A joint purchasing body for municipal transport operators needs driverless floor scrubber-dryers for bus and tram workshops. The floors carry oil, swarf and wood chips, mostly along the aisles and at the foot of walls. Night staff are few, so the machine must clean alone, then recharge and refill itself at a dock. Staff must also be able to ride and steer it to another hall, and to push it away by hand when it has no power.

It is bought by open tender under a five-year framework. The operators' own fitters will maintain it, so they want standard bearings, screws and seals. Halls are at 5 to 40 °C, with wet floors and detergent. People walk in the same aisles.

| Need | Target or limit |
|---|---|
| Quantity | 200 a year |
| Tender price | 45,000 euros at most |
| Scrubbed width | at least 650 mm |
| Speed | at least 1.0 m/s |
| Clean water | at least 100 litres |
| Scrubbing force on the floor | adjustable, up to at least 750 N |
| Standing rider | 1,000 N |
| Size in use, rider's place included | 1,850 long, 1,200 wide, 1,350 mm high |
| Mass without water | 480 kg at most |
| Dock supply | 48 V, 50 A, and mains water |
| Power at full scrubbing force | 2.7 kW |
| Running time at that power | at least 2 hours |
| Ramps between halls | 8% |
| Steps in the floor while scrubbing | up to 10 mm |
| Worn brushes and blades | changed without tools |
| Safety | IEC 60335-2-72; at full speed on a wet floor (friction 0.3) it stops before it touches a person |

## Design

**What the ramp and the rider ask of the wheels**

The worst case is a full machine with a rider: 420 kg of machine, 115 kg of water and 1,000 N, about 6.2 kN. An 8% ramp takes 500 N and rolling about 125 N.

One steered and driven front wheel would be simple, but with a rider aboard the front carries only about 1.2 kN. At a friction of 0.3 that gives 360 N, and the wheel slips. So two driven wheels stand near the rear and a castor runs ahead. Each geared motor gives 55 N·m on a 125 mm radius, so the pair pushes with 880 N. Steering comes from the difference in their speeds, and the rider's small wheel turns only an encoder.

Each driven wheel bears up to 2.5 kN, 74.5 mm outside the frame plate. That would put 186 N·m on the reducer's shaft, so a 25 mm C45 axle carries the wheel in two 6205 bearings. It bends at 2,500 N × 30 mm, which gives 49 MPa. A side force of 750 N at the floor, 125 mm below, brings it to 110.

**Keeping the nose down**

The rider stands on a board behind the axle, which folds into the rear face when the machine works alone. At its far edge 1,000 N act 640 mm behind the axle, so they lift the nose with 640 N·m.

Two hours at 2.7 kW need 5.4 kWh. One 48 V, 75 Ah pack holds 3.6 kWh; two hold 7.2. In lead-acid that energy would weigh about 200 kg instead of 75 and break the mass limit. The two lithium packs lie 520 mm ahead of the axle and bring the centre of mass about 275 mm ahead of it. That gives 1,130 N·m, or 770 with the brushes at full force. Two heels on the frame, 28 mm above the floor, catch a machine that is rocked back.

**Two tanks in one outline**

Two plain tanks above the batteries would start with 100 kg of water more than 0.6 m up. Instead the clean tank is a ring round the chassis and batteries, under a seam at 587 mm, and the dirty tank is the upper body.

Both are rotation-moulded polyethylene. The price decides this: at 200 a year, simple two-part moulds are affordable, and blow moulds of this size are not. The process asks for 14 mm edge radii and 2 degrees of draft on the cores. The clean tank's rear bolts clamp. Its front ones run in bushes with 6 mm of play each way, because 900 mm of polyethylene grows about 4 mm in 30 degrees.

The blower puts the dirty tank under vacuum. At 10 kPa the floor of the console's well alone takes about 2 kN, so the wall is 10 mm thick and eight welded posts prop the flats. A float shuts the air pipe when the tank is full. The floor falls 1.2 degrees to the drain.

**Brushes that pick up swarf**

Disc brushes leave chips for the squeegee to choke on. Two counter-rotating rollers, 150 mm across and 750 long, throw them into a tray behind. At 850 N on the floor and a bristle friction of 0.4, each needs 425 × 0.4 × 0.075 = 12.8 N·m. A 900 W motor at 1,900 rpm, through a 3:1 toothed belt that loses 5%, gives 12.9. Two of these and a 500 W blower leave 400 W for the motors' losses and all else, which need about 500.

A screw actuator bearing straight on the deck could put 2,500 N on a raised joint. A spring of 17 N/mm stands between them. Squeezed by 20 mm it adds 340 N to the deck's own 510, and it still has 15 mm of travel for steps. Parallel links of 250 mm keep the deck level through its 72 mm lift, and two crossed pins let it tilt 5 degrees each way.

Hung for a lift of 80 mm, the actuator would have only 2 mm of its 100 mm stroke to spare, and after about 8 mm of wear the brushes would press with less than 750 N. So it hangs 8 mm lower, and 10 mm of stroke are left to follow the wear. The control board lets it out until the brush motors draw their set current.

A side brush reaches 535 mm to the right for the foot of walls. It slides on a post, presses by its own weight and swings inward when it is knocked. A socket screw up in its hub would need a key, so a knob holds it, on a 26 mm neck that brings the grip out below the hub.

**A blade that follows the turn**

The squeegee is 982 mm wide, so that it still covers the brushes' path in a bend. It swings 25 degrees each way on a post behind the axle, centred by springs. Its curved bar is welded from laser-cut and rolled stainless sheet, which saves a casting pattern. The blades are oil-proof rubber. A 750 N actuator pulls a rope at half the links' length, so 375 N lift about 8 kg by 50 mm. The rope goes slack on the floor.

**Metal and covers at 200 a year**

The frame is 60 × 60 × 5 tube and laser-cut plate, welded and painted. Most brackets are bent from S235. Eyes are reamed in line after bending or welding, because laser holes do not stay aligned. The deck's sheet parts and the squeegee bar are stainless, and the link pivots run in acetal bushes without grease.

The large covers are vacuum-formed ABS, 3 mm thick, for the same reason of tool cost. Only the lidar's pedestal is injection-moulded, since it needs a cup, bosses and an even wall in one piece.

**Stopping for people**

A laser scanner looks ahead, 125 mm above the floor. From 1.22 m/s the machine rolls 0.24 m in 0.2 s of delay. Braking leaves about half of the weight on the braked wheels, so it then needs 1.22² / (2 × 0.3 × 9.81 × 0.5) = 0.51 m. The scanner's field is set to 1.05 m ahead of the bumper. Down an 8% ramp the same stop would take about 1.3 m. So on slopes of more than 2%, which the computer's inertial sensor reads, the drives are held to 0.8 m/s: 0.16 m of delay and 0.8² / (2 × 9.81 × (0.3 × 0.5 − 0.08)) = 0.47 m make 0.63. There is no rear scanner, so reverse is held to 0.3 m/s. At that speed it can still crush someone against a wall, so a second safety scanner must watch the rear; its place has to be worked out. The stop button opens two contactors in series. A lever behind the left door frees both brakes for pushing.

**Leads, assembly and service**

Leads to the upper body hang in loops near its rear hinges, and its two hoses stretch, so that it can tip 80 degrees. The frame comes first, then axles, castor, deck, squeegee linkage, electrics and the side brush's arm. The clean tank is lowered over all this. Batteries, doors, side brush, footboard and squeegee bar follow, and the finished upper body comes last. A brush draws out sideways after a door, a guard and a bearing plate, all on knurled screws.

**Check against the brief**

- Quantity: met; no process here needs more than 200 a year.
- Price: not costed; parts and work must be priced before a bid. Rotation-moulded tanks, vacuum-formed covers and welded sheet serve it.
- Width: met, 750 mm. Speed: met on the level, 1.22 m/s; on slopes of more than 2% it is held to 0.8, under the 1.0 asked for. From 1.0 the stop down 8% would take 0.93 m; whether the field of 1.05, or a longer one, allows that must be worked out.
- Water: about 115 litres estimated; to be tested. The level probe cannot see the last 19, so a longer one must reach down into a rear leg of the tank.
- Force: met by calculation, 850 N until the brushes have worn by 10 mm and must be changed.
- Rider: 640 against 770 N·m by estimate on the level. An 8% ramp adds about 230, which would lift the nose with the brushes down. So when the footboard is lowered the control board raises the deck and keeps it up, and the safety controller frees the drive only then; that leaves 870 against 1,130. Balance and the board's strength are to be tested.
- Size: met, 1,658 mm with the footboard down, 1,044 with the squeegee swung, 1,194 high.
- Mass: 420 kg estimated; to be weighed.
- Dock supply: met for charging, missed for refilling alone; 150 Ah at 50 A take three hours. The machine has no filling valve of its own, so the dock must shut the water off. Staff must drain the dirty tank by hand before each refill. It needs a filling valve shut by the level probe and, since the stowed drain hose ends above the tank's floor, a low outlet with a motor-driven valve; the buyer must be asked for a floor drain at the dock.
- Power: missed, about 2.8 kW. Brushes and blower take 2,300 W, the 24 V units about 170, rolling 130, and the brush motors' losses about 200 at 90% efficiency. Full force must be capped near 750 N, which saves over 200 W; to be tested.
- Running time: met by calculation, 7.2 / 2.7 = 2.7 hours. The pump's full 4 l/min would empty the tank in half an hour, so the control board runs it for one second in five. At 0.8 l/min the 96 litres that the level probe sees last two hours.
- Ramp: met, 880 N against 625.
- Steps: the deck has 15 mm; the squeegee is to be tested, and so are worn brushes, with which the belt guards stand only 10 mm above the floor. That leaves nothing over a 10 mm step, so the guards' lower edge must be raised. The belts run only 1 mm higher, so the brush pulleys must also be smaller.
- Tool-free change: met for rollers, blades and the side brush.
- Safety standard and stopping: missed in reverse until a second scanner watches the rear. Ahead, 0.75 m calculated on the level and 0.63 down the 8% ramp at 0.8 m/s, against a field of 1.05; to be tested. The standard's other clauses need a type test.
- Pushing by hand: missed if the power fails while scrubbing. Rolling takes about 105 N on the level, but without power the self-locking actuator leaves the brushes down. The deck's lift needs a release by hand, and the reducers' drag must be worked out.
- Halls: not shown. The dirty tank's creep at 40 °C, under 7 MPa, must be worked out, and covers and electrics tested with detergent and spray.
- Standard parts: met, with 6205 and 6003 bearings, ISO screws and 32 × 52 × 7 seals.

**Not yet fit to carry a rider or run among people**

The rear scanner, the filling valve, the low outlet with its valve, the deck's release by hand, the longer level probe and the higher guards with smaller pulleys are not in the model below. The scanner holds up any run with a rider or among people; the others hold up delivery.

design.py (build123d, millimetres) builds the pieces and their assembly, and ends with product, the parts list, where each made piece names the folder of its shop programs. Its other words: bodies: what moves as one, the first standing still; joins: how the copies of a body hold; joints: a tree, each at 0 in the pose drawn; stops: copies that meet at the end of a range; loops: pins that close a linkage; couples: gears, screws, belts and cables; followers: pushed along until they touch; rolls: how it runs on the floor; springs: their two ends; cables: drawn only; order: each copy with the way it comes from, and how far; show: about six seconds of the product at work; along: threaded on before the wire is fixed; carries: the load of its use; yearly: how many are made in a year; spec: the ratings, loads, sizes and flows of such a product; drives: what moves each axis. Part 1 of 7:

FILE: design.py
"""Autonomous floor scrubber-dryer. x points to its right, y forward from its rear face, z up from the floor."""

import math
from functools import cache

from build123d import *


# ---------------------------------------------------------------- sizes: body
TANK_WALL, DIRTY_WALL = 8, 10  # the dirty tank also bears the vacuum
TANK_R = 14  # on every edge, so that the powder fills it
DRAFT = 2  # on the cores that a tank shrinks onto
TAPER = math.tan(math.radians(DRAFT))
WIDEST_Y = 660
SKIRT_Z, CHASSIS_Z, LOWER_TOP, UPPER_BOTTOM = 130, 350, 587, 592
FALL_Y, FALL = 232, 1.2  # ahead of this line the seam rises by so many degrees, so that the dirty tank's floor falls to its drain
SLOPE = Pos(0, FALL_Y, UPPER_BOTTOM) * Rot(FALL, 0, 0) * Pos(0, -FALL_Y, -UPPER_BOTTOM)
# Plan outlines: height, rear, front, half width
LOWER_ROWS = [(SKIRT_Z, 22, 1346, 437, 5.6, 5), (280, 11, 1348, 438, 5.6, 5), (435, 3, 1347, 437, 5.6, 5), (615, 1, 1338, 423, 5.6, 5)]
UPPER_ROWS = [
    (UPPER_BOTTOM, 0, 1339, 426, 5.6, 4.9),
    (676, 2, 1337, 424, 5.6, 4.7),
    (748, 11, 1330, 416, 5.5, 4.4),
    (812, 22, 1316, 406, 5.3, 4),
    (870, 38, 1294, 389, 5.1, 3.6),
    (920, 63, 1262, 364, 5, 3.3),
    (962, 96, 1220, 334, 4.9, 3.1),
    (997, 140, 1166, 292, 4.9, 2.9),
    (1024, 198, 1098, 244, 4.9, 2.7),
    (1044, 280, 1014, 190, 4.6, 2.6),
    (1056, 384, 912, 132, 3.8, 2.4),
    (1062, 506, 800, 72, 2.8, 2.2),
    (1064, 632, 688, 14, 2, 2),
]
RECESS_X, RECESS_Y, RECESS_Z = 263, 112, 506
BAY_X, BAY_Y, BAY_R = 300, (175, 1210), (80, 30)  # at the frame's top
TONGUE, LINK_ROOM = (134, 950), (1115, 412)  # the tank reaches back between the packs, and over the deck's links
ROOM_X, ROOM_Y, DECK_ROOM_Y, ROOM_R = 320, 98, 580, 26  # at the frame's top
ARCH_R = 140
HOSE_D, HOSE_X, HOSE_Y, HOSE_Z, HOSE_BEND, HOSE_END = 58, -314, 65, 841, 78, 231
GROOVE_W, GROOVE_Y, POCKET_LIP, POCKET_R = 66, 100, (22, 552), 20
HOSE_BORE, DRAIN_Z, LOW_BEND, CUFF, ELBOW_R = 44, 556, 60, 30, 26  # the drain leaves level, under the dirty tank's floor
DRAIN_Y, POCKET_Z = HOSE_Y + LOW_BEND + CUFF + ELBOW_R, DRAIN_Z - GROOVE_W / 2
BAY_STEP = (-215, 262)  # the bay keeps clear of the drain's pocket
NOTCH_X, NOTCH_Y, NOTCH_Z = 56, 72, 682
WELL_X, WELL_Y, WELL_Z = 217, 555, 912
TUNNEL_X, TUNNEL_Y, TUNNEL_Z, CHANNEL_X, CHANNEL_Y = 155, 650, 850, 75, 172
LAND_TILT = 8
LAND = Plane(Location((0, 935, 1027), (-LAND_TILT, 0, 0)))  # the lid's flat seat
HATCH, HATCH_R, LID, LID_T, LID_GAP, LID_TAB, LID_ANGLE = 240, 45, 304, 3, 3.5, 26, 115
LID_HINGE_Y, LID_HINGE_Z, LID_HINGE_X = -185, 5, 36
LID_CATCH, CATCH_D, CATCH_REACH = (70, LID / 2 + 16), 18, 32
# Eight welded posts prop the dirty tank like kiss-offs. Its wall bears 7 MPa at a working 10 kPa, and 12 MPa with the hose blocked
PROP_D, WELL_PROPS, HATCH_PROPS, PROP_LENGTHS = 40, [(150, 200), (175, 475)], [(122, -140), (122, 165)], (315, 196, 153)
CLEAN_OUT, CLEAN_OUT_D, CLEAN_OUT_WALL, CLEAN_OUT_H, CAP_THREAD = (292, 705), 110, 5, 20, (14, 4)  # a hand hole at the high end of each lobe
HINGE_X, HINGE_W, HINGE_Y, HINGE_R, TIP_ANGLE = 183, 80, -9, 8, 80
HINGE_REACH, HINGE_ARM = (158, 130), 50  # the lengths of the outer and inner leaf, which lie in the seam, and the outer one's half width
INLET, BLOWER, CONDUIT, FILLER = (-45, 880), (60, 990), (35, 490), (0, 1278)
PIPE, BEND_Z, BASKET, BASKET_T, INLET_WINDOW = (40, 3), 102, (110, 100), 1, (80, 108)
BLOWER_EARS, BLOWER_GAP, SILENCER = (88, 3, 80), 7, (-46, -210, -54)  # the ears' radius, number and turn
FLOAT_OFFSET, FLOAT_D, FLOAT_SEAT = 72, 60, (34, 82)
CAGE_D, CAGE_BORE, FLUTE_D, CAGE_WINDOW_Z = 80, FLOAT_D + 1, 14, 70
PROBE, DIRTY_PROBE, PROBE_D, PROBE_LENGTH, FINE_PITCH = (110, 1278), (120, 510), 12, 240, 1.5  # each tank's level probe, M12 x 1.5
PORT_D, PORT_THREAD, PORT_FLANGE, DRAIN_PLUG = 24, 16, 3, (364, 212)  # the clean tank's ports, M16 x 1.5
LEAD_PIPE, LEAD_PIPE_X, LEAD_PIPE_AT = (20, 2), (218, 342), (320, 945)
STAY_X, STAY_FOOT, STAY_EYE = -HINGE_X, (200, 430), (615, 562)  # the gas spring that lifts the upper body pushes in line with a hinge
STAY_HEAD = tuple((SLOPE * Pos(0, *STAY_EYE)).position)[1:]
LATCH_Y, LATCH_Z, LIFT_HANDLE = 1200, (570, 650), (60, 915)
LEVER_T, LEVER_PIVOT, LEVER_PEG_R, LEVER_ANGLE = 4, 8, 11, 90  # of the latch's hook and the brakes' release

# ---------------------------------------------------------------- sizes: covers and controls
COVER_GAP, COVER_T = 0.1, 3
SCREEN_TILT = 18
CONSOLE = Plane((0, 214, 1033), x_dir=(1, 0, 0), z_dir=(0, -math.sin(math.radians(SCREEN_TILT)), math.cos(math.radians(SCREEN_TILT))))
CONSOLE_X, CONSOLE_REAR, CONSOLE_BOW, CONSOLE_FRONT = 256, -195, 10, 372
SCREEN, SCREEN_FLANGE, SCREEN_CUT, SCREEN_DEPTH, SCREEN_SCREW = (244, 154), 8, (202, 112), 28, (110, 65)
GLASS = (214, 126)
LIGHT_LENGTH, LIGHT_W, LIGHT_V, LIGHT_BOW = 438, 22, -164, -4
STEER = Plane((212, 178, 1016), x_dir=(0.97, 0, -0.14), z_dir=(0.14, -0.2, 0.97))
STEER_D, STEER_RIM, STEER_H, SPINNER_R, SPINNER_ANGLE = 117, 14, 27, 50, 135
LIDAR_Y, LIDAR_D, LIDAR_H, LIDAR_TOP, LIDAR_CAP, PEDESTAL_TOP = 466, 100, 72, 1194, 15, 1142
PEDESTAL_BASE, PEDESTAL_HEAD, PEDESTAL_R = (99, -62, 86), (67, -59, 60), 22  # half width, rear and front; corner radius
PAD_Z, LIDAR_LEAD = 1068, 28  # the pedestal's flat seat on the console, and the way of the lidar's lead
STOP_BUTTON, KEY_SWITCH, SELECTOR, BUTTONS = (-170, 368), (-186, 250), (178, 345), [(-192, 154), (-185, 182), (-178, 210), (143, 348)]
PANEL_HOLE, BUTTON_HOLE, PILOT = 22.3, 12.2, 3.2  # 22 mm and 12 mm panel cut-outs; pilot of a 4.2 tapping screw
SHOULDER_LEAN, SHOULDER_R = 37, 32
SHOULDER_LINE = [(-212, 70, 14), (-70, -56, 600), (20, -140, 600), (178, -263, 20), (364, -263, 14), (215, -40, 300), (70, 130, 60)]
SHOULDER_POD = [(25, 10, 32), (20, -32, 18), (70, -50, -50), (85, 45, -40), (15, -62, -16), (0, 88, -46), (-150, 52, -66), (-45, -30, -48), (0, 0, -90)]
FASCIA = Plane((0, 1300, 755), x_dir=(-1, 0, 0), z_dir=(0, 1, 0))
FASCIA_SIZE, FILLER_NOTCH = (440, 250), (75, -15)  # the notch's half width and top
DEPTH_V, DEPTH_TILT, DEPTH_MOUNT = 72, 45, (58, 22, 6)  # the depth camera's wedge, which aims it nearly 30 degrees down: half width, half height, thin edge
# Three cliff sensors see the floor 1 m ahead of the castor; the outer ones are turned to look outside the wheels' track
CLIFF_AT, CLIFF_TILT, CLIFF_TURN, CLIFF_DEPTH = (120, 12), 55, 25, 18
CLIFF_EYE, CLIFF_MOUNT, CLIFF_SCREW_X, CLIFF_LEAD = (12, 21), (25, 18, -26), 20, -9  # the wedge's half width, half face and tail
REAR_CLIFF, REAR_CLIFF_TILT, CLIFF_LUG_T = (262, 148, 150), 38, 4  # two more see it 240 behind the wheels
HANDLE_X, HANDLE_Y, HANDLE_D, HANDLE_RISE, HANDLE_SEAT = -279, (158, 296), 24, 36, 8
POD_Y, POD_TOP, POD_EYE_Z = (8, 62), 648, 619
COMPUTER_Y = 370

# ---------------------------------------------------------------- sizes: frame and wheels
WHEEL_R, WHEEL_X, WHEEL_W, AXLE_Y = 125, 350, 65, 390
CHEEK_X, HEAVY_T, PLATE_T, BEND_R = 300, 8, 6, 8
SKID_Y, SKID_Z = 185, 28  # a heel on each cheek clears a ramp of 8 degrees
TUBE, TUBE_WALL, TUBE_R = 60, 5, 8
TUBE_Z = CHASSIS_Z - TUBE / 2
TAIL_Y, CROSS_Y, OUTRIGGER_Y = 114, (152, 615), 1050
RAIL_X, RAIL_END, OUTRIGGER_END, TANK_BOLT_X = 150, 1280, 390, (200, 360)
# The rear tank bolts clamp, with 4 of play each way to take up the frame's tolerance; the front ones bear on bushes that slide 6 as the tank grows
TANK_BOLT_HOLES, BOLT_ACCESS, TANK_WASHER_T, TANK_BUSH = (16, 24), 40, 3, (12, 38, TUBE_WALL + 0.3)
RAIL_START, OUTRIGGER_X = CROSS_Y[1] + TUBE / 2, (RAIL_X + TUBE / 2 + OUTRIGGER_END) / 2
FLOOR_Y, FLOOR_Z, FLOOR_T = (230, 585), 193, 10
BATTERY, BATTERY_AT, BATTERY_SCREW, BATTERY_FOOT = (156, 540, 220), (217, 910), (28, 281), 5  # two packs, far enough ahead of the axle to outweigh a rider
BATTERY_Z, BATTERY_FLOOR_X, BATTERY_FLOOR_Y = CHASSIS_Z + HEAVY_T, (138, 296), (600, 705, 1206)
TERMINALS, TERMINAL_H = {"plus": (-55, 122), "minus": (0, 97), "data": (55, 72)}, 16  # on a pack's rear face
SERVICE, SERVICE_SCREW, SERVICE_PORT = (614, 298), (14, 34), (10, -30)  # behind the side doors a cheek carries the strainer, or the brakes' release
SWITCH_D, SWITCH_PITCH, RELEASE_SENSE = 12, 1, (54, 1.5)  # inductive switches, M12 x 1 to IEC 60947-5-2; where one senses the release lever, and its gap
HUB_PILOT, HUB_FLANGE, HUB_BOLT_R = 80, 126, 53
HUB_BEARINGS, AXLE_D, AXLE_STUB, WHEEL_SEAT = (-3, 37), 25, 23, (66, 116)  # along the axle from the cheek's outer face; bearings 6205
AXLE_END, AXLE_KEY, AXLE_KEYS = -66, (8, 7, 45), [(AXLE_STUB, -40), (AXLE_D, sum(WHEEL_SEAT) / 2)]  # DIN 6885 A 8 x 7 x 45
SEAT_GRIP, DOWEL_GRIP = 0.016, 0.03  # by so much a bearing's and a dowel's seat are smaller than they
AXLE_THREAD = (-14, HUB_BEARINGS[0] + 1)  # M25 x 1.5 for a KM5 nut
PITCH = {3: 0.5, 4: 0.7, 5: 0.8, 6: 1, 8: 1.25, 10: 1.5, 12: 1.75}  # ISO 261, coarse
CASTOR_Y, CASTOR_Z, CASTOR_R, CASTOR_TRAIL, CASTOR_BOLT = 1175, 200, 80, 55, (40, 52.5)
NOSE_Y, SCANNER_AT, SCANNER_SCREWS = (1040, 1250), (-236, 1262), [(0, -20), (0, 20)]
BUMPER, BUMPER_H, BUMPER_LEAD = (22, 75), 60, (94, 205)  # its depth at the sides and ahead
PANEL_X, PANEL_Z, PANEL_T, PANEL_JOINT, NOSE_R, FRONT_Y, PANEL_SCREW_X = 430, 170, 3, 1003, 230, 1335, 408
DOOR_BRACKET_Y, DOOR_BRACKET_T, DOOR_HOLE = (-130, 130), 5, 24  # each hole of a door's bracket lies so far from its corner

# ---------------------------------------------------------------- sizes: scrub deck and its lift
DECK_Y, DECK_TOP, DECK_X, DECK_FRONT, DECK_REAR, DECK_T, SIDE_T = 820, 161, 377, 173, -164, 4, 5
BRUSH_R, BRUSH_LENGTH, BRUSH_Y, MOTOR_Z, MOTOR_SCREW = 75, 750, 85, 212, 35
BELT_SET, BRUSH_GATE, IDLER_HOLES = 6, BRUSH_R + 2, (76, 44)  # the motor's travel in its slots; the opening by which a brush draws out
DOG, MOTOR_SQUARE, MOTOR_LENGTH = (8, 70), 86, 170
BRUSH_BEARINGS, SPINDLE_D, SPINDLE_HEAD, CARTRIDGE_D, CARTRIDGE_SCREW_R = (-40, -6), 17, 40, 48, 31  # from the side plate's outer face; bearings 6003
PULLEY_TEETH, PULLEY_X, PULLEY_W, BELT_PITCH, BELT_W = (22, 66), 5, 28, 5, 25  # the belt pulls 260 N at the rated 900 W, and 480 N at peak
PULLEY_END, DOG_Z, SPINDLE_KEY, KEY_X = 27, BRUSH_BEARINGS[0] - 14, (5, 5, 20), 15.5  # DIN 6885 A 5 x 5 x 20
GUARD_GAP, GUARD_T, GUARD_Y, GUARD_Z, GUARD_SCREWS = 35, 1.5, 165, (20, 245), [(-150, 50), (0, 50), (150, 50)]
SKIRT_T, SKIRT_HOLES = 4, [(-75, 50), (75, 50)]
TRAY_T, TRAY_PLAY, TRAY_Y, TRAY_Z, TRAY_SCREW = 1.5, 0.5, (-221, -166), (28, 60, 120), (-196, 95)
TRAY_X = DECK_X - PLATE_T - TRAY_PLAY / 2
TRAY_DRAINS, TRAY_DRAIN_D, TRAY_DRAIN_PITCH = 36, 4, 20  # holes in the tray's floor let the water out ahead of the squeegee
SPRAY_Y, SPRAY_INLET_X, SPRAY_PIPE = 152, 205, (16, 1.5)
GIMBAL, GIMBAL_H, GIMBAL_GAP, LUG_H, FLOAT_ANGLE = 70, 42, 3, 16, 5
PITCH_Z, CARRIER_Z = DECK_TOP + LUG_H, DECK_TOP + GIMBAL_H + 2 * GIMBAL_GAP
ROLL_Z = CARRIER_Z - LUG_H
PIN_D, PIN_PLAY, BUSH_D, BUSH_FLANGE, END_PLAY = 12, 0.12, 16, 2, 0.2
SHIM = 1.5  # three shims on each side of a link; moved from one to the other, they take up 3 in the width of the welded and bent parts
DECK_LINK, DECK_LINK_X, DECK_LIFT, DECK_PIN_Z = 250, 104 - SHIM, 80, (238, 328)
CARRIER_X, DECK_TIE, DRAG_TIE = DECK_LINK_X - BUSH_FLANGE - SHIM, (25, 3), (16, 2)
DECK_SLOPE = math.degrees(math.asin(DECK_LIFT / 2 / DECK_LINK))
DECK_PIVOT_Y = DECK_Y + DECK_LINK * math.cos(math.radians(DECK_SLOPE))
WEAR_DROP = 8  # the actuator hangs so much lower, at the cost of as much lift, and can follow the brushes down over 10 of wear
RAM_Y, TRUNNION_Z, TRUNNION_D, RAM_EYE_Z, TOWER_X = 785, 295, 32, 700 - WEAR_DROP, 129
TRUNNION_FLOAT = 10  # it stands so far out of each wall of the carrier, and slides into line with the push rod that pins it
TOWER_TOP = RAM_EYE_Z + LUG_H
SEAT_T, DECK_SPRING, SPRING_TRAVEL = 4, dict(wire=4.5, outer=37, coils=7, free=100, fitted=80), (-18, 15)  # with the deck's 52 kg, the actuator sets 56 to 86 on the brushes
SEAT_Z = TRUNNION_Z + TRUNNION_D / 2
COLLAR_Z = SEAT_Z + SEAT_T + DECK_SPRING["fitted"]
RAM_ROD_Z, ROD_STOP = COLLAR_Z + 5, SEAT_Z + SEAT_T + 4 + SPRING_TRAVEL[1] - COLLAR_Z
TRUNNION_FLAT, LIFT_WASHER, ROD_STUD = (12, 30), (10.5, 25, 4), 19  # the lifting washer's seat: its distance from the axis, and its length
ROD_NUT = TRUNNION_Z - TRUNNION_FLAT[0] + SPRING_TRAVEL[0] - COLLAR_Z

# ---------------------------------------------------------------- sizes: the side brush's arm
# It slides on a post, so that its own 4 kg press the brush down over 15 of wear, and a knock swings it in behind the bumper
SWEEP, SWEEP_R, SWEEP_Z = (365, 1170), 170, 129
SWEEP_ARM, SWEEP_HEADING, SWEEP_SWING, SWEEP_TRAVEL = (130, 70), -50, 40, (-15, 35)
SWEEP_BRACKET_Z, SWEEP_SLEEVE = 298, (SWEEP_Z - 4, 128)  # the sleeve's foot and length
SWEEP_TAIL, TAIL_ANGLE, SWEEP_STOP_R, SWEEP_PIN = (85, 24), 250, 60, (12, 190)  # the pins' spigot and length
SWEEP_SPRING = dict(wire=2.5, outer=24, coils=31, free=109, fitted=150)  # holds the arm out with 3.7 N m, against 2.8 from the brush
LIFTER_R, LIFTER_H, LIFTER_ROD, LIFTER_FOOT, LIFTER_HOLES = 55, 123, 12, 4, [(0, -25), (0, 54)]

# ---------------------------------------------------------------- sizes: squeegee
BAR_R, BAR_Y, FRONT_R, FRONT_Y0 = 668, 613, 724, 713  # the walls' blade faces, and the centres of their arcs
BAR_Z, BAR_TOP, BAR_T, BAND_T, BAR_END_Z = (22, 47), 52, 3, 1.5, 15
BLADE_T, BLADE_SLANT = 3, 28  # 40 Shore A and 22 free: 35 to 55 N of the bar's 70 lay both blades over by 4, and the castors carry the rest
BLADE_ANGLE, BAR_ANGLE, FRONT_ANGLE = 47, 43, 38.5
REAR_SCREWS, FRONT_SCREWS, BAND_SCREW_Z = (-40.5, 40.5), (-34, -20, 20, 34), 36
BAND_LATCH_ANGLE, BAND_SLOT, KEEPER_COLLAR = 35.5, 10, (12, 10)  # the latch draws the rear band on to the arc with 200 N, which press each mm of blade with 0.3 N
REAR_PEGS, FRONT_PEGS, BLADE_PEG = (-27, -9, 9, 27), (-7, 7), (10, 2.5)  # under the bands, and lower than a blade is thick
WELD_NUTS = {5: (9, 4, 7), 6: (10, 5, 8), 8: (14, 6.5, 10.5)}  # DIN 929: across flats, height, hole
KNOB, LEVEL, TIP, TIP_D, TIP_H, TIP_Z = (98, -27), (190, -5), (437, 123), 80, 22, BAR_TOP + 2.5
TRAIL, TRAIL_Z, TRAIL_R, TRAIL_OFFSET, TRAIL_SWIVEL = (365, -10), 65, 25, 18, (0, 55)
TRAIL_T, TRAIL_SEAT, TRAIL_STEM = 5, 8, 25  # the blades just meet the floor; in use the castors' nuts are set up to 4 lower, and the blades lie over
SWING_Y, SWING_ANGLE, YOKE_X, YOKE_Z, POST_D = 290, 25, 62, (82, 154), 20
POST_SLEEVE = (24, 34)
DRAG_LINK, SQUEEGEE_LIFT, DRAG_PIN_Y, DRAG_PIN_Z, ROPE_ARM = 200, 50, 55, (74, 104), 100
DRAG_SLOPE = math.degrees(math.asin(SQUEEGEE_LIFT / 2 / DRAG_LINK))
DRAG_PIVOT_Y = DRAG_PIN_Y + DRAG_LINK * math.cos(math.radians(DRAG_SLOPE))
PEG_D, PEG_NECK, PEG_H, PEG_R, PEG_X, CENTRING_Z = 16, 13, 30, 50, 170, 173.5
ROCKER_Z, ROCKER_H, TONGUE_X, ROCK_ANGLE = BAR_TOP - LUG_H, 28, 45.5, 2.5  # the bar rocks on a lengthwise pin until the carrier's tongue meets the beam
NECK_Y, SPIGOT = -14, 30  # the nozzle's neck rises only under the notch of the lowered footboard
PEG_ANGLE = SWING_ANGLE + 2 * math.degrees(math.asin(PEG_D / 2 / PEG_R))
WINCH, WINCH_Z = (42, 210), (375, 540)  # on the line from the swing post to the rope's eye, so that it lifts straight
WINCH_BACK, WINCH_FOOT, WINCH_SCREW = CROSS_Y[0] + TUBE / 2 + PLATE_T - WINCH[1], 4, (74, (412, 550))

# ---------------------------------------------------------------- sizes: footboard, dock port, electrics
STEP_X, STEP_Y, STEP_T, STEP_TOP, STEP_AXIS, STEP_PIN = 240, 75, 5, 498, (95, 155), 16
STEP_NOTCH, STEP_BUFFER, STEP_BLOCK, STEP_LUG_X = (89, 266), (187, 418), (143, 230, 196), (143, 241)
HEEL_T, HEEL_Z = 12, STEP_AXIS[1] - (TAIL_Y - STEP_AXIS[0])
STRUT_X, STRUT_FOOT, STRUT_HEAD = -251.5, (92, 200), (95, 480)
STRUT_BRACKET_X, STRUT_BOLTS, NUT_H = -233, [(-207, 230), (-207, 275)], 5.2
PEDAL_AT, PEDAL_SIZE, TAIL_PORT, BOARD_SWITCH_Z = (105, 385), (70, 70, 18), (160, 270), 260
STRIKE_T = 3
BUFFER_H = RECESS_Y - STRIKE_T - STEP_Y - STEP_T
DOCK_X, DOCK_Y, DOCK_Z = 75, 50, (189, 256)
SHELF_T, SHELF_Y, SHELF_Z, SHELF_NOTCH = 6, (266, 575), CHASSIS_Z, (200, 550)  # the leads to the nose drop through the notch
EXHAUST_PIPE, EXHAUST_Z = (36, 2), (200, 390)
EXHAUST = (-110, CROSS_Y[0] + (TUBE + EXHAUST_PIPE[0]) / 2)
# Units on the shelf, and the wet ones apart from them on the battery floor: middle, size, turn
UNITS = {
    "Main fuse-1": ((-10, 535, SHELF_Z), (76, 100, 40), 90),
    "Contactor-1": ((-115, 530, SHELF_Z), (56, 56, 72), 0),
    "Contactor-2": ((-175, 530, SHELF_Z), (56, 56, 72), 0),
    "Precharge resistor-1": ((-103, 469, SHELF_Z), (30, 50, 24), 90),
    "Drive fuses-1": ((-245, 518, SHELF_Z), (76, 70, 40), 0),
    "Key relay-1": ((95, 520, SHELF_Z), (44, 60, 45), 0),
    "Traction driver-1": ((-225, 360, SHELF_Z), (130, 150, 55), 0),
    "Brush driver-1": ((-85, 360, SHELF_Z), (130, 150, 55), 0),
    "Converter-1": ((60, 365, SHELF_Z), (90, 150, 45), 0),
    "Pump-1": ((-40, 665, BATTERY_Z), (70, 150, 78), -90),
    "Water valve-1": ((78, 660, BATTERY_Z), (40, 50, 62), 0),
}
CABLE_HOLE, SHELF_PORTS, FLOOR_PORTS = 22, [(-190, 468), (-160, 468), (-45, 478), (-10, 478)], [(-278, 460), (278, 460)]
UNIT_TAB, UNIT_FOOT = 9, 3
BOX_AT, BOX, BOX_T, BOX_SCREW, BOX_MOUNT, CLINCH_HOLE = (210, 420), (146, 250), 1.5, (52, 108), 12, 5.4
BOX_POST, BOX_POST_Y, BOX_PORT_X, BOX_PORT_Z = 60, 112, (-48, 24), 40
BOARD, BOARD_T, BOARD_Y, BOARD_SCREW, STANDOFF_H = (120, 140), 1.6, 25, (54, 64), 10
# The keyed sockets on the control board
SOCKETS = {
    "supply": (-42, -48), "drivers": (-52, -26), "trunk": (-38, -25), "squeegee": (-52, 2), "deck": (-46, 22),
    "valve": (-22, 56), "pump": (-50, 46), "sweeper": (12, 56), "lifter": (17, 4), "scanner": (36, 40), "battery": (46, 20), "relay": (26, -56),
}
SUPPLY_PEG = (6.2, -3.2)  # the supply socket's locating pegs


# ---------------------------------------------------------------- shared shapes
UP, DOWN, LEFT, RIGHT, BACK, AHEAD = (0, 0, 1), (0, 0, -1), (-1, 0, 0), (1, 0, 0), (0, -1, 0), (0, 1, 0)
SIDES = (-1, 1)
BASE, TOP = (Align.CENTER, Align.CENTER, Align.MIN), (Align.CENTER, Align.CENTER, Align.MAX)
CUT = Mode.SUBTRACT


def facing(point, way):
    """A place whose z axis points that way."""
    way = Vector(way).normalized()
    across = Vector(AHEAD) if abs(way.X) > 0.9 else Vector(RIGHT)
    return Plane(point, x_dir=across - way * across.dot(way), z_dir=way).location


def polar(radius, angle):
    return radius * math.cos(math.radians(angle)), radius * math.sin(math.radians(angle))


def ring_of(radius, count, first=0):
    return [polar(radius, first + 360 * k / count) for k in range(count)]


def both(point):
    return [(side * point[0], point[1]) for side in SIDES]


def corners(x, y):
    return [(a * x, b * y) for b in SIDES for a in SIDES]


def profile(points, radius=0):
    """A face through corner points; a third number in a point is that corner's own radius."""
    with BuildSketch() as face:
        Polygon(*[p[:2] for p in points], align=None)
        for p in points:
            if r := (p[2] if len(p) > 2 else radius):
                fillet(face.vertices().sort_by_distance((*p[:2], 0))[0], r)
    shape = face.face()
    return shape if shape.normal_at().Z > 0 else -shape


def oblong(x0, x1, y0, y1, radius=0):
    return profile([(x0, y0), (x1, y0), (x1, y1), (x0, y1)], radius)


def half_section(points):
    """Radii and heights as a face to revolve about z."""
    return Plane.XZ * profile(points)


def folded(points, thickness, radius):
    """The section of a bent sheet whose outer face runs through the points, with the metal on its left."""
    path, near, far = [Vector(*p) for p in points], [], []
    for k, p in enumerate(path):
        a, b = (p - path[k - 1] if k else path[1] - p).normalized(), (path[k + 1] - p if k + 1 < len(path) else p - path[k - 1]).normalized()
        q, turn = p + Vector(-a.Y - b.Y, a.X + b.X) * (thickness / (1 + a.dot(b))), a.cross(b).Z
        radii = (0, 0) if abs(turn) < 1e-9 else (radius + thickness, radius) if turn > 0 else (radius, radius + thickness)
        near.append((p.X, p.Y, radii[0]))
        far.append((q.X, q.Y, radii[1]))
    return profile(near + far[::-1])


def holes(points, diameter):
    """Cuts round holes in the sketch that is being drawn."""
    with Locations(*points):
        Circle(diameter / 2, mode=CUT)


def rod(diameter, z0, z1, mode=Mode.ADD, at=(0, 0)):
    """Adds or cuts a cylinder along z, in the part that is being built."""
    with Locations((*at, z0)):
        Cylinder(diameter / 2, z1 - z0, align=BASE, mode=mode)


def block(x0, x1, y0, y1, z0, z1, mode=Mode.ADD):
    """Adds or cuts a box, in the part that is being built."""
    with Locations((x0, y0, z0)):
        Box(x1 - x0, y1 - y0, z1 - z0, align=Align.MIN, mode=mode)


def keyseat(diameter, width, depth, z, length):
    """Mills a closed keyseat into a shaft along z, on its +x side."""
    with BuildSketch(Plane.YZ.offset(diameter / 2 - depth)) as seat:
        with Locations((0, z)):
            SlotOverall(length, width, rotation=90)
    extrude(seat.sketch, amount=depth + 1, mode=CUT)


def bore(places, diameter, depth, above=0):
    """Drills a hole down the z axis of each place, in the part that is being built."""
    with Locations(*[at * Pos(0, 0, above) for at in places]):
        Cylinder(diameter / 2, depth + above, align=TOP, mode=CUT)


# ---------------------------------------------------------------- the skins
def plan_outline(z, rear, front, half, full_rear, full_front, inset=0):
    points = []
    for c, s in ring_of(1, 64, 90):
        n, reach = (full_front, front - WIDEST_Y) if s > 0 else (full_rear, WIDEST_Y - rear)
        r = (abs(c) ** n + abs(s) ** n) ** (-1 / n)
        normal = Vector(c * abs(c) ** (n - 2) / half, s * abs(s) ** (n - 2) / reach).normalized()
        points.append(Vector(half * r * c, WIDEST_Y + reach * r * s, z) - normal * inset)
    return closed_curve(points)


def closed_curve(points):
    return Wire([Edge.make_spline(points, periodic=True, parameters=list(range(len(points) + 1)))])


@cache
def lower_skin(inset=0):
    return Solid.make_loft([plan_outline(*row, inset) for row in LOWER_ROWS])


@cache
def upper_skin(out=0):
    """The upper body's outer form, or that form moved out by so much along its normals."""
    if not out:
        return Solid.make_loft([plan_outline(*row) for row in UPPER_ROWS])
    side, rings, count = upper_skin().faces().sort_by(SortBy.AREA)[-1], [], 2 * len(UPPER_ROWS) - 2
    for j in range(count + 1):
        points = [side.position_at(i / 64, j / count) + side.normal_at(i / 64, j / count) * out for i in range(64)]
        level = {0: UPPER_ROWS[0][0], count: UPPER_ROWS[-1][0] + out}.get(j)
        rings.append(closed_curve([(p.X, p.Y, level or p.Z) for p in points]))
    return Solid.make_loft(rings)


@cache
def on_skin(point, way, out=0):
    """The place on a tank's skin that is met by a line through the point, coming from that way; its z is the normal."""
    hits = (lower_skin() if point[2] < LOWER_ROWS[-1][0] else upper_skin()).find_intersection_points(Axis(point, way))
    spot, normal = max(hits, key=lambda hit: hit[0].dot(Vector(way)))
    return facing(spot + normal * out, normal)


def room(face, plane, depth, radius, grow, draft=0):
    """A pocket with that face as its floor, and rounded floor edges, that reaches from the plane to that depth; grow gives the far side of its wall."""
    with BuildPart() as pocket:
        with BuildSketch(plane):
            add(face)
            if grow or draft:
                offset(amount=grow + abs(depth) * math.tan(math.radians(draft)))
        extrude(amount=depth + math.copysign(grow, depth), taper=draft)
        fillet(pocket.faces().sort_by(Axis(plane.origin, plane.z_dir * depth))[-1].edges(), radius + grow)
    return pocket.part


def rounded_hull(points, radius):
    with BuildPart() as hull:
        ConvexPolyhedron(points)
        offset(amount=radius, kind=Kind.ARC)
    return hull.part


REAR_PLANE = Plane.XZ.offset(50)  # x and z as they are; depths forward count as negative


def round_off(inset):
    """Rounds every sharp edge of the tank form that is being built."""
    sides = {}
    for face in faces():
        for edge in face.edges():
            sides.setdefault(edge, []).append(face.normal_at(edge @ 0.5))
    fillet([edge for edge, normals in sides.items() if normals[0].get_angle(normals[-1]) > 35], TANK_R - inset)


def under_seam(z):
    """All that lies under the seam, where its level rear part has that height."""
    run, rise = polar(1300, FALL)
    with BuildPart() as below:
        with BuildSketch(Plane.YZ):
            add(profile([(-100, 0), (FALL_Y + run, 0), (FALL_Y + run, z + rise), (FALL_Y, z, 400), (-100, z)]))
        extrude(amount=500, both=True)
    return below.part


def drain_pocket(grow):
    """Room in the clean tank for the drain's elbow and the hose's lower bend, which rises to the lip."""
    (y, z), low = POCKET_LIP, POCKET_Z + POCKET_R
    knee, end = HOSE_Y + LOW_BEND - 10, DRAIN_Y + HOSE_D / 2 - POCKET_R
    side = [(2 * y - knee, 2 * (z + POCKET_R) - low), (knee, low), (end, low), (end, LOWER_TOP + 60), (2 * y - knee, LOWER_TOP + 60)]
    return rounded_hull([(HOSE_X + way * (GROOVE_W / 2 - POCKET_R), *p) for way in SIDES for p in side], POCKET_R + grow)


@cache
def lower_rooms(grow=0):
    """What the mould keeps open in the clean tank: room for chassis and deck, rear recess, room for the links, wheel arches, battery bay, drain pocket."""
    under = Plane.XY.offset(SKIRT_Z - 50)
    half = [(ROOM_X, ROOM_Y), (ROOM_X, DECK_ROOM_Y), (500, DECK_ROOM_Y), (500, 1450)]
    with BuildPart() as arches:
        with BuildSketch(Plane.YZ), Locations((AXLE_Y, WHEEL_R)):
            Circle(ARCH_R + grow)
        extrude(amount=500, both=True)
    with BuildPart() as bay:
        with BuildSketch(Plane.XY.offset(LOWER_TOP + 50)):
            side = [(BAY_X, BAY_Y[0], BAY_R[0]), (BAY_X, BAY_Y[1]), (TONGUE[0], BAY_Y[1]), TONGUE]
            step = [(-BAY_X, BAY_STEP[1]), BAY_STEP, (BAY_STEP[0], BAY_Y[0])]
            add(profile(side + [(-x, y) for x, y in reversed(side[1:])] + step, BAY_R[1]))
            offset(amount=grow + TAPER * (LOWER_TOP + 50 - CHASSIS_Z))
        extrude(amount=CHASSIS_Z - LOWER_TOP - 100, taper=DRAFT)
    return [
        room(profile(half + [(-x, y) for x, y in reversed(half)], ROOM_R), under, CHASSIS_Z - under.origin.Z, 8, grow, DRAFT),
        room(oblong(-RECESS_X, RECESS_X, 0, RECESS_Z, 24), REAR_PLANE, -RECESS_Y - 50, 8, grow),
        room(oblong(-RAIL_X - TUBE, RAIL_X + TUBE, RAM_Y, LINK_ROOM[0], ROOM_R), under, LINK_ROOM[1] - under.origin.Z, 8, grow, DRAFT),
        arches.part,
        bay.part,
        drain_pocket(grow),
    ]


@cache
def lower_form(inset=0):
    """The clean tank as the mould gives it, or with an inset the room inside its wall."""
    with BuildPart() as form:
        add(lower_skin(inset))
        block(-500, 500, -50, 1400, SKIRT_Z + inset, NOTCH_Z, Mode.INTERSECT)
        add(under_seam(LOWER_TOP - inset), mode=Mode.INTERSECT)
        for pocket in lower_rooms(inset):
            add(pocket, mode=CUT)
        round_off(inset)
    return form.part


@cache
def upper_rooms(grow=0):
    """What the mould keeps open in the dirty tank: hose groove, rear notch, console well; blower tunnel with the hose channel."""
    x0, x1, z0, z1 = HOSE_X - GROOVE_W / 2, HOSE_X + GROOVE_W / 2, HOSE_Z - GROOVE_W / 2, HOSE_Z + GROOVE_W / 2
    groove = profile([(x0, 500), (x1, 500), (x1, z0, HOSE_BEND - GROOVE_W / 2), (HOSE_END + 4, z0), (HOSE_END + 4, z1), (x0, z1, HOSE_BEND + GROOVE_W / 2)], 12)
    half = [(CHANNEL_X, CHANNEL_Y), (CHANNEL_X + TAPER * (TUNNEL_Y - CHANNEL_Y), TUNNEL_Y), (TUNNEL_X, TUNNEL_Y), (TUNNEL_X + TAPER * (1450 - TUNNEL_Y), 1450)]
    tunnel = profile(half + [(-x, y) for x, y in reversed(half)], 28)
    mouth = WELL_X + TAPER * (WELL_Y + 50)
    well = profile([(-mouth, -50), (mouth, -50), (WELL_X, WELL_Y), (-WELL_X, WELL_Y)], 14)
    return [
        room(groove, REAR_PLANE, -GROOVE_Y - 50, 8, grow),
        room(oblong(-NOTCH_X, NOTCH_X, 500, NOTCH_Z, 14), REAR_PLANE, -NOTCH_Y - 50, 8, grow),
        room(well, Plane.XY.offset(1200), WELL_Z - 1200, 8, grow),
        room(tunnel, Plane.XY.offset(500), TUNNEL_Z - 500, 10, grow),
    ]


@cache
def upper_form(inset=0):
    """The dirty tank as the mould gives it, or with an inset the room inside its wall."""
    with BuildPart() as form:
        add(upper_skin(-inset))
        add(under_seam(UPPER_BOTTOM + inset), mode=CUT)
        split(bisect_by=LAND.offset(-inset), keep=Keep.BOTTOM)
        for pocket in upper_rooms(inset):
            add(pocket, mode=CUT)
        round_off(inset)
    return form.part


def skin_patch(plane, face, out, floor):
    """The upper skin, moved out, inside an outline on that plane and above a floor; in the plane's coordinates."""
    with BuildPart() as patch:
        with BuildSketch(Plane.XY.offset(floor)):
            add(face)
        extrude(amount=400)
        add(upper_skin(out).moved(plane.location.inverse()), mode=Mode.INTERSECT)
    return patch.part


def console_outline(more=0):
    x, rear, front = CONSOLE_X + more, CONSOLE_REAR - more, CONSOLE_FRONT + more
    with BuildSketch() as outline:
        with BuildLine():
            Polyline((x, rear), (x, front), (-x, front), (-x, rear))
            ThreePointArc((-x, rear), (0, rear - CONSOLE_BOW), (x, rear))
        make_face()
        fillet(outline.vertices(), 8)
    return outline.face()


def light_outline(more=0):
    with BuildSketch() as slot:
        reach = (LIGHT_LENGTH - LIGHT_W) / 2
        SlotArc(Edge.make_three_point_arc((-reach, LIGHT_V, 0), (0, LIGHT_V + LIGHT_BOW, 0), (reach, LIGHT_V, 0)), LIGHT_W + 2 * more)
    return slot.face()


def console_form(wall, more=0):
    """The console's solid form up to its inner face (wall 0) or its outer face: the skin, the screen's plinth, the steering boss and the pedestal's pad."""
    under = wall - COVER_T
    inset = -under * math.tan(math.radians(35))  # at the top of a wall with 20 degrees of draft
    with BuildPart() as plinth:
        with BuildSketch(Plane.XY.offset(under)):
            RectangleRounded(SCREEN[0] + 16 - 2 * inset, SCREEN[1] + 16 - 2 * inset, 22 - inset)
        extrude(amount=-60, taper=-20)
        fillet(plinth.faces().sort_by(Axis.Z)[-1].edges(), 8 + under)
    with BuildPart(Plane(CONSOLE.location.inverse() * STEER.location).offset(under)) as boss:
        Cone(54 - inset, 32 - inset, 60, align=TOP)
        fillet(boss.faces().sort_by(Axis.Z)[-1].edges(), 8 + under)
    seat = Plane(CONSOLE.location.inverse() * Pos(0, LIDAR_Y, PAD_Z + under))
    with BuildPart() as pad:
        with BuildSketch(seat):
            half, rear, front = PEDESTAL_BASE
            add(oblong(-half, half, rear, front, PEDESTAL_R))
            offset(amount=4 + under / 2)
        extrude(amount=-35, taper=-35)
        fillet(pad.faces().sort_by(Axis(seat.origin, seat.z_dir))[-1].edges(), 7 + under)
    with BuildPart() as form:
        add(skin_patch(CONSOLE, console_outline(more), COVER_GAP + wall, -190))
        add(plinth.part)
        add(boss.part)
        add(pad.part)
        with BuildSketch(Plane.XY.offset(-190)):
            add(console_outline(more))
        extrude(amount=400, mode=Mode.INTERSECT)
    return form.part


def shoulder_plane(side):
    across, up = polar(1, SHOULDER_LEAN)
    return Plane((side * 375, 330, 905), x_dir=(0, side, 0), z_dir=(side * across, 0, up))


def shoulder_form(wall, outline):
    """The right shoulder cover's solid form up to its inner face (wall 0) or its outer face: the skin and the camera pod."""
    plane = shoulder_plane(1)
    with BuildPart() as form:
        add(skin_patch(plane, oblong(-250, 410, -312, 170), COVER_GAP + wall, -260))
        add(rounded_hull(SHOULDER_POD, SHOULDER_R - COVER_T + wall))
        with BuildSketch(Plane.XY.offset(-260)):
            add(outline)
        extrude(amount=400, mode=Mode.INTERSECT)
    return form.part


def lid_form(wall):
    """The lid's solid form up to its inner face (wall 0) or its outer face: a flat rim round a low crown."""
    with BuildPart() as crown:
        with BuildSketch(Plane.XY.offset(-10)):
            RectangleRounded(HATCH + 20, HATCH + 20, HATCH_R + 20)
        extrude(amount=28, taper=45)
        fillet(crown.faces().sort_by(Axis.Z)[-1].edges(), 20)
        if wall:
            offset(amount=wall, kind=Kind.ARC)
    with BuildPart() as form:
        block(-LID / 2 - 30, LID / 2 + 30, -LID / 2 - LID_TAB - 30, LID / 2 + 30, -20, wall)
        add(crown.part)
    return form.part


def lid_outline():
    return profile([(-LID / 2, -LID / 2 - LID_TAB), (LID / 2, -LID / 2 - LID_TAB), (LID / 2, LID / 2), (-LID / 2, LID / 2)], HATCH_R + 30)


# ---------------------------------------------------------------- places
def upright(x):
    """A plate that stands along the machine, from that x to the right: its sketch has y and z."""
    return Plane.YZ.offset(x).location


def paired(x, thickness):
    return [upright(-x - thickness), upright(x)]


def outward(x, y, z):
    """A place on each side of the machine, facing out."""
    return [facing((side * x, y, z), (side, 0, 0)) for side in SIDES]


def inward(x, y, z):
    return [facing((side * x, y, z), (-side, 0, 0)) for side in SIDES]


def moved(places, z):
    return [at * Pos(0, 0, z) for at in places]


def spread(places, points, z=0):
    return [at * Pos(*p, z) for at in places for p in points]


def within(base, places):
    """The places in the coordinates of a piece that stands at base."""
    return [base.inverse() * at for at in places]


def on_top(points, out=COVER_GAP + COVER_T):
    return [on_skin((x, y, 900), UP, out) for x, y in points]


def on_plane(plane, points, out=COVER_GAP + COVER_T):
    return [on_skin(tuple(plane.from_local_coords((u, v, 0))), tuple(plane.z_dir), out) for u, v in points]


def under_cover(places, radius):
    """Where a nut of that radius meets the hollow underside of a cover."""
    seats = []
    for at in places:
        plane = Plane(at)
        rim = [on_skin(tuple(plane.from_local_coords((*p, 0))), tuple(plane.z_dir), COVER_GAP).position for p in ring_of(radius, 6)]
        seats.append(at * Pos(0, 0, min(plane.to_local_coords(p).Z for p in rim) - 0.03) * FLIP)
    return seats


FLIP = Rot(180, 0, 0)
HUBS = outward(CHEEK_X + HEAVY_T, AXLE_Y, WHEEL_R)
HUB_BOLTS = ring_of(HUB_BOLT_R, 4, 45)
CASTOR = Pos(0, CASTOR_Y, CASTOR_Z)
SCANNER = Pos(*SCANNER_AT, CASTOR_Z)
BATTERIES = [Pos(*p, BATTERY_Z) for p in both(BATTERY_AT)]
BATTERY_SCREWS = spread(BATTERIES, corners(*BATTERY_SCREW), BATTERY_FOOT)
RELEASE, STRAINER = (Plane((side * (CHEEK_X + HEAVY_T), *SERVICE), x_dir=(0, side, 0), z_dir=(side, 0, 0)).location for side in SIDES)
RELEASE_SWITCH = RELEASE * Pos(-RELEASE_SENSE[0], 0, -HEAVY_T) * FLIP
TANK_BOLTS = [facing((side * x, y, CHASSIS_Z), DOWN) for x, y in zip(TANK_BOLT_X, (CROSS_Y[0], OUTRIGGER_Y)) for side in SIDES]
DOOR_Y = (DECK_ROOM_Y + 12, PANEL_JOINT - 2)
DOORS = [Pos(side * PANEL_X, sum(DOOR_Y) / 2, CHASSIS_Z) * Rot(0, 0, 90 - 90 * side) for side in SIDES]
DOOR_BRACKETS = spread(DOORS, [(-PANEL_T, y) for y in DOOR_BRACKET_Y])
NOSE_HOLES = [(-PANEL_SCREW_X, 1055), (PANEL_SCREW_X, 1055), (-120, FRONT_Y - 22), (120, FRONT_Y - 22)]
DOOR_SCREWS = [at * facing((PANEL_T, 0, -DOOR_HOLE), RIGHT) for at in DOOR_BRACKETS]
DOOR_SEATS = [at * FLIP for at in spread(DOOR_BRACKETS, [(-DOOR_HOLE, 0)])]
NOSE_SCREWS = [facing((*p, CHASSIS_Z - PANEL_T), DOWN) for p in NOSE_HOLES]

DECK = Pos(0, DECK_Y, 0)
DECK_FACE = DECK_X + SIDE_T
DRIVEN_ENDS = [facing((side * DECK_FACE, DECK_Y + side * BRUSH_Y, BRUSH_R), (side, 0, 0)) for side in SIDES]
IDLER_PLATES = [Plane((-side * DECK_FACE, DECK_Y + side * BRUSH_Y, BRUSH_R), x_dir=(0, -side, 0), z_dir=(-side, 0, 0)).location for side in SIDES]
IDLE_ENDS = moved(IDLER_PLATES, SIDE_T)
TRAY = DECK * Pos(-TRAY_PLAY / 2, 0, 0)
CARTRIDGES = DRIVEN_ENDS + IDLE_ENDS
CARTRIDGE_HOLES = ring_of(CARTRIDGE_SCREW_R, 4, 45)
BRUSH_MOTORS = outward(DECK_FACE, DECK_Y, MOTOR_Z)
GUARDS = [Plane((side * (DECK_FACE + GUARD_GAP), DECK_Y, 0), x_dir=(0, side, 0), z_dir=(side, 0, 0)).location for side in SIDES]
GIMBAL_X = GIMBAL / 2 + END_PLAY
PITCH_LUGS = [Pos(0, DECK_Y, PITCH_Z) * at for at in paired(GIMBAL_X, HEAVY_T)]
ROLL_LUGS = [Pos(0, DECK_Y, ROLL_Z) * Rot(0, 0, 90) * FLIP * at for at in paired(GIMBAL_X, HEAVY_T)]
RAM_LUGS = [Pos(0, RAM_Y, RAM_EYE_Z) * FLIP * at for at in paired(10 + END_PLAY, HEAVY_T)]
LINK_GRIP, GIMBAL_GRIP, RAM_GRIP = HEAVY_T + BUSH_FLANGE + PLATE_T + 2 * (SHIM + END_PLAY), 2 * (GIMBAL_X + HEAVY_T + END_PLAY), 2 * (10 + HEAVY_T + 2 * END_PLAY)
GIMBAL_PINS = [facing((GIMBAL_GRIP / 2, DECK_Y, PITCH_Z), RIGHT), facing((0, DECK_Y + GIMBAL_GRIP / 2, ROLL_Z), AHEAD)]
RAM_PIN, ROCKER_PIN = facing((RAM_GRIP / 2, RAM_Y, RAM_EYE_Z), RIGHT), facing((0, DRAG_PIN_Y + RAM_GRIP / 2, ROCKER_Z), AHEAD)
ROCKER = facing((0, DRAG_PIN_Y + HEAVY_T, ROCKER_Z), BACK)
ROCKER_BUSHES = [ROCKER, ROCKER * Pos(0, 0, 2 * HEAVY_T) * FLIP]
ROCKER_LUGS = [Pos(0, DRAG_PIN_Y, ROCKER_Z) * Rot(0, 0, 90) * FLIP * at for at in paired(10 + END_PLAY, HEAVY_T)]
DRAG_LINK_X = YOKE_X + BUSH_FLANGE + SHIM
DECK_ARMS = [Pos(0, DECK_Y, z) * Rot(DECK_SLOPE, 0, 0) for z in DECK_PIN_Z]
DRAG_ARMS = [Pos(0, DRAG_PIN_Y, z) * Rot(DRAG_SLOPE, 0, 0) for z in DRAG_PIN_Z]
# Four pivots to a pair of links: the deck's lower and upper pair, then the squeegee's. Each faces away from the wall that it bears on
PIVOTS = [arm * at for arm in DECK_ARMS for at in outward(DECK_LINK_X, 0, 0) + inward(DECK_LINK_X + HEAVY_T, DECK_LINK, 0)]
PIVOTS += [arm * at for arm in DRAG_ARMS for y in (0, DRAG_LINK) for at in outward(DRAG_LINK_X, y, 0)]
LINK_PINS = moved(PIVOTS, HEAVY_T + END_PLAY + SHIM)
LINK_SHIMS = moved(PIVOTS, -BUSH_FLANGE - SHIM) + moved(LINK_PINS, -SHIM)  # against the walls, and under the pins' heads

SWEEP_PIVOT = Pos(*SWEEP) * Rot(0, 0, SWEEP_HEADING) * Pos(-SWEEP_ARM[0], 0)
SWEEPER = SWEEP_PIVOT * Pos(SWEEP_ARM[0], 0, SWEEP_Z + PLATE_T)
SWEEP_PEG = SWEEP_PIVOT * Pos(*polar(SWEEP_TAIL[0], TAIL_ANGLE), SWEEP_Z + PLATE_T)
SWEEP_HOOK = facing(SWEEP_PEG.position + (0, PEG_NECK / 2, CENTRING_Z - YOKE_Z[1]), BACK)
STOP_ANGLE = math.degrees(math.asin((SWEEP_TAIL[1] + PEG_D) / 2 / SWEEP_STOP_R))
# Two pins end the swing of the arm's tail, and the third holds its spring
SWEEP_PINS = spread([SWEEP_PIVOT], [polar(SWEEP_STOP_R, TAIL_ANGLE + a) for a in (STOP_ANGLE, -SWEEP_SWING - STOP_ANGLE)], SWEEP_BRACKET_Z)
SWEEP_PINS += [Pos(SWEEP_HOOK.position.X, SWEEP_HOOK.position.Y - SWEEP_SPRING["fitted"] + PEG_NECK / 2, SWEEP_BRACKET_Z)]
SWEEP_POST_Z = (SWEEP_SLEEVE[0] - BUSH_FLANGE + SWEEP_TRAVEL[0], sum(SWEEP_SLEEVE) + BUSH_FLANGE + SWEEP_TRAVEL[1])  # the ends of its journal
LIFTER = SWEEP_PIVOT * Rot(0, 0, -SWEEP_SWING / 2) * Pos(LIFTER_R, 0, SWEEP_BRACKET_Z)
LIFTER_END, LIFTER_SCREWS = LIFTER * Pos(0, 0, SWEEP_Z - SWEEP_BRACKET_Z), [at * FLIP for at in spread([LIFTER], LIFTER_HOLES, -LIFTER_FOOT)]

SWING = Pos(0, SWING_Y, 0)
YOKE_PEGS = [polar(PEG_R, side * PEG_ANGLE - 90) for side in SIDES]
FLOOR_PEGS = [(-PEG_X, YOKE_PEGS[0][1]), (PEG_X, YOKE_PEGS[0][1]), (0, -PEG_R)]
CENTRING_SPRING = dict(wire=2.8, outer=22, coils=28, free=116, fitted=round(PEG_X - YOKE_PEGS[1][0] + PEG_NECK, 1))  # both lengths inside the hooks
CENTRING = outward(YOKE_PEGS[1][0] - PEG_NECK / 2, SWING_Y + YOKE_PEGS[1][1], CENTRING_Z)
REAR_ARC, FRONT_ARC = Pos(0, BAR_Y, 0), Pos(0, FRONT_Y0, 0)

def round_bar(radius, angles, sense=1):
    """Places on an arc of the squeegee, facing away from its centre (sense 1) or toward it."""
    return [facing((*polar(radius, a - 90), BAND_SCREW_Z), (*polar(sense, a - 90), 0)) for a in angles]


BAND_SCREWS = [REAR_ARC * at for at in round_bar(BAR_R + BLADE_T + BAND_T, REAR_SCREWS)] + [FRONT_ARC * at for at in round_bar(FRONT_R - BLADE_T - BAND_T - 0.08, FRONT_SCREWS, -1)]
BAND_NUTS = [REAR_ARC * at for at in round_bar(BAR_R - BAR_T, REAR_SCREWS, -1)] + [FRONT_ARC * at for at in round_bar(FRONT_R + BAR_T, FRONT_SCREWS)]
BAND_LATCH = REAR_ARC * round_bar(BAR_R + BLADE_T + BAND_T, [BAND_LATCH_ANGLE])[0]
BLADE_PEGS = [REAR_ARC * at for at in round_bar(BAR_R, REAR_PEGS)] + [FRONT_ARC * at for at in round_bar(FRONT_R, FRONT_PEGS, -1)]
REAR_TIP, FRONT_TIP = (REAR_ARC * Pos(*polar(BAR_R, BAR_ANGLE - 90))).position, (FRONT_ARC * Pos(*polar(FRONT_R, FRONT_ANGLE - 90))).position
BAR_ENDS = [facing((side * (REAR_TIP.X + FRONT_TIP.X) / 2, (REAR_TIP.Y + FRONT_TIP.Y) / 2, (BAR_END_Z + BAR_TOP) / 2), (side * (FRONT_TIP.Y - REAR_TIP.Y), REAR_TIP.X - FRONT_TIP.X, 0)) for side in SIDES]
TRAILS = [Pos(*p, TRAIL_Z) for p in both(TRAIL)]
TRAIL_FORKS = [at * Rot(0, 0, turn) for at, turn in zip(TRAILS, TRAIL_SWIVEL)]
TRAIL_WHEELS = [at * facing((0, -TRAIL_OFFSET, TRAIL_R - TRAIL_Z), RIGHT) for at in TRAIL_FORKS]
TRAIL_BRACKETS = [at * Pos(0, 0, TRAIL_SEAT) * Rot(0, 0, side * math.degrees(math.atan2(TRAIL[0], BAR_Y - TRAIL[1]))) for at, side in zip(TRAILS, SIDES)]
NOZZLE_SCREWS = both((46, -30))
NOZZLE_MOUTH = facing((0, 50, 88), AHEAD)
STEP_PINS = inward(STEP_LUG_X[0] - END_PLAY, *STEP_AXIS)
STEP_GRIP = STEP_LUG_X[1] + HEAVY_T - STEP_LUG_X[0] + 2 * END_PLAY
STRUT_ANGLE = math.degrees(math.atan2(STRUT_HEAD[0] - STRUT_FOOT[0], STRUT_HEAD[1] - STRUT_FOOT[1]))
STRUT_LENGTH = math.dist(STRUT_FOOT, STRUT_HEAD)
STRUT_STROKE = math.dist((STEP_AXIS[0] + STEP_AXIS[1] - STRUT_FOOT[1], STEP_AXIS[1] + STRUT_FOOT[0] - STEP_AXIS[0]), STRUT_HEAD) - STRUT_LENGTH
STRUT_STUDS = [facing((-STEP_X, *STRUT_FOOT), LEFT), facing((STRUT_BRACKET_X - NUT_H, *STRUT_HEAD), LEFT)]
PEDAL = Plane((PEDAL_AT[0], STEP_Y + STEP_T + PLATE_T, PEDAL_AT[1]), x_dir=LEFT, z_dir=AHEAD).location
BOARD_SWITCH = facing((STEP_X - STEP_T / 2, TAIL_Y + HEAVY_T, BOARD_SWITCH_Z), AHEAD)  # it senses the edge of the folded footboard's flange
STRIKES = [facing((x, RECESS_Y, z), BACK) for x, z in both(STEP_BUFFER)]
DOCK_SCREWS = [facing((x, TAIL_Y + HEAVY_T, 232), AHEAD) for x in (-62, 62)]
DOCK_PLUG_SCREWS = [facing((x, TAIL_Y + HEAVY_T, 205), AHEAD) for x in (-38, 38)]
WINCH_SCREWS = [facing((WINCH_SCREW[0], WINCH[1] + WINCH_BACK + WINCH_FOOT, z), AHEAD) for z in WINCH_SCREW[1]]


def unit_place(name):
    middle, _, turn = UNITS[name]
    return Pos(*middle) * Rot(0, 0, turn)


def unit_holes(size):
    """A small unit has two screws, a wide one four."""
    x, y = size[0] / 2 - 12, size[1] / 2 + UNIT_TAB
    return corners(x, y) if size[0] > 80 else [(0, -y), (0, y)]


def unit_foot(size):
    return size[0], size[1] + 2 * UNIT_TAB + 14


UNIT_SCREWS = [at for name in UNITS for at in spread([unit_place(name)], unit_holes(UNITS[name][1]), UNIT_FOOT)]
CONTROL = Pos(*BOX_AT, SHELF_Z + BOX_MOUNT)
BOARD_POSTS = [(x, BOARD_Y + y) for x, y in corners(*BOARD_SCREW)]
RELAY, RELAY_SIZE = CONTROL * Pos(6, -76, BOX_T) * Rot(0, 0, 90), (45, 88, 55)
BOX_POSTS = spread([CONTROL], [(0, -BOX_POST_Y), (0, BOX_POST_Y)], BOX_T)
BOX_PORTS = [CONTROL * facing((x, side * BOX[1] / 2, BOX_PORT_Z), (0, side, 0)) for side in SIDES for x in BOX_PORT_X]

HINGES = [Pos(side * HINGE_X, HINGE_Y, UPPER_BOTTOM) for side in SIDES]
HINGE_FOOT = [Pos(*p, LOWER_TOP - UPPER_BOTTOM) for p in both((35, 60)) + both((35, 140))]
HINGE_HEAD = [facing((0, y, 0), DOWN) for y in (45, 80, 115)]
HINGE_LEAF = UPPER_BOTTOM - LOWER_TOP - 0.2
LOWER_HINGE_SEATS, UPPER_HINGE_SEATS = ([hinge * at for hinge in HINGES for at in seats] for seats in (HINGE_FOOT, HINGE_HEAD))
STAY = Plane((STAY_X, *STAY_FOOT), x_dir=RIGHT, z_dir=(0, *(b - a for a, b in zip(STAY_FOOT, STAY_HEAD)))).location
STAY_LENGTH, STAY_OPEN = math.dist(STAY_FOOT, STAY_HEAD), HINGES[0] * Rot(TIP_ANGLE, 0, 0) * HINGES[0].inverse() * Pos(STAY_X, *STAY_HEAD)
STAY_STROKE = (STAY_OPEN.position - STAY.position).length - STAY_LENGTH
STAY_STUDS = [facing((STAY_X - 8, *p), RIGHT) for p in (STAY_HEAD, STAY_FOOT)]
STAY_SEATS = [SLOPE * facing((STAY_X + 24, STAY_EYE[0] - y, UPPER_BOTTOM), DOWN) for y in (0, 50, 100)]
RESTS = [SLOPE * Pos(*p, LOWER_TOP) for y in (1000, 300) for p in both((362, y))]
LATCH_SEAT, KEEPER = (on_skin((0, LATCH_Y, z), LEFT) for z in LATCH_Z)
KEEPER_AT = (LATCH_SEAT.inverse() * KEEPER * Pos(0, 0, 2 * LEVER_T)).position
LATCH, HOOK_R = LATCH_SEAT * Rot(0, 0, math.degrees(math.atan2(-KEEPER_AT.X, KEEPER_AT.Y))), math.hypot(KEEPER_AT.X, KEEPER_AT.Y)
LATCH_HOLES = [(0, -28), (0, -60)]
PROBES = [SLOPE * Pos(*PROBE, LOWER_TOP), Pos(*DIRTY_PROBE, WELL_Z)]
FILLER_SEAT, DRAIN = SLOPE * Pos(*FILLER, LOWER_TOP), Pos(HOSE_X, DRAIN_Y, UPPER_BOTTOM)
CLEAN_OUTS = [on_skin((x, 1200, z), AHEAD) for x, z in both(CLEAN_OUT)]
# Each post stands on the inner face of one wall, and is welded where it comes through the other
WELL_POSTS = [Pos(x, y, UPPER_BOTTOM + DIRTY_WALL + max(0, y + PROP_D / 2 - FALL_Y) * math.tan(math.radians(FALL))) for p in WELL_PROPS for x, y in both(p)]
HATCH_POSTS = [at * FLIP for p in HATCH_PROPS for at in spread([LAND.location], both(p), -DIRTY_WALL)]
POD_SCREWS = [Pos(x, y, LOWER_TOP) for x, y in both((28, POD_Y[1] + 8))]
POD_EYE = facing((0, POD_Y[0], POD_EYE_Z), BACK)
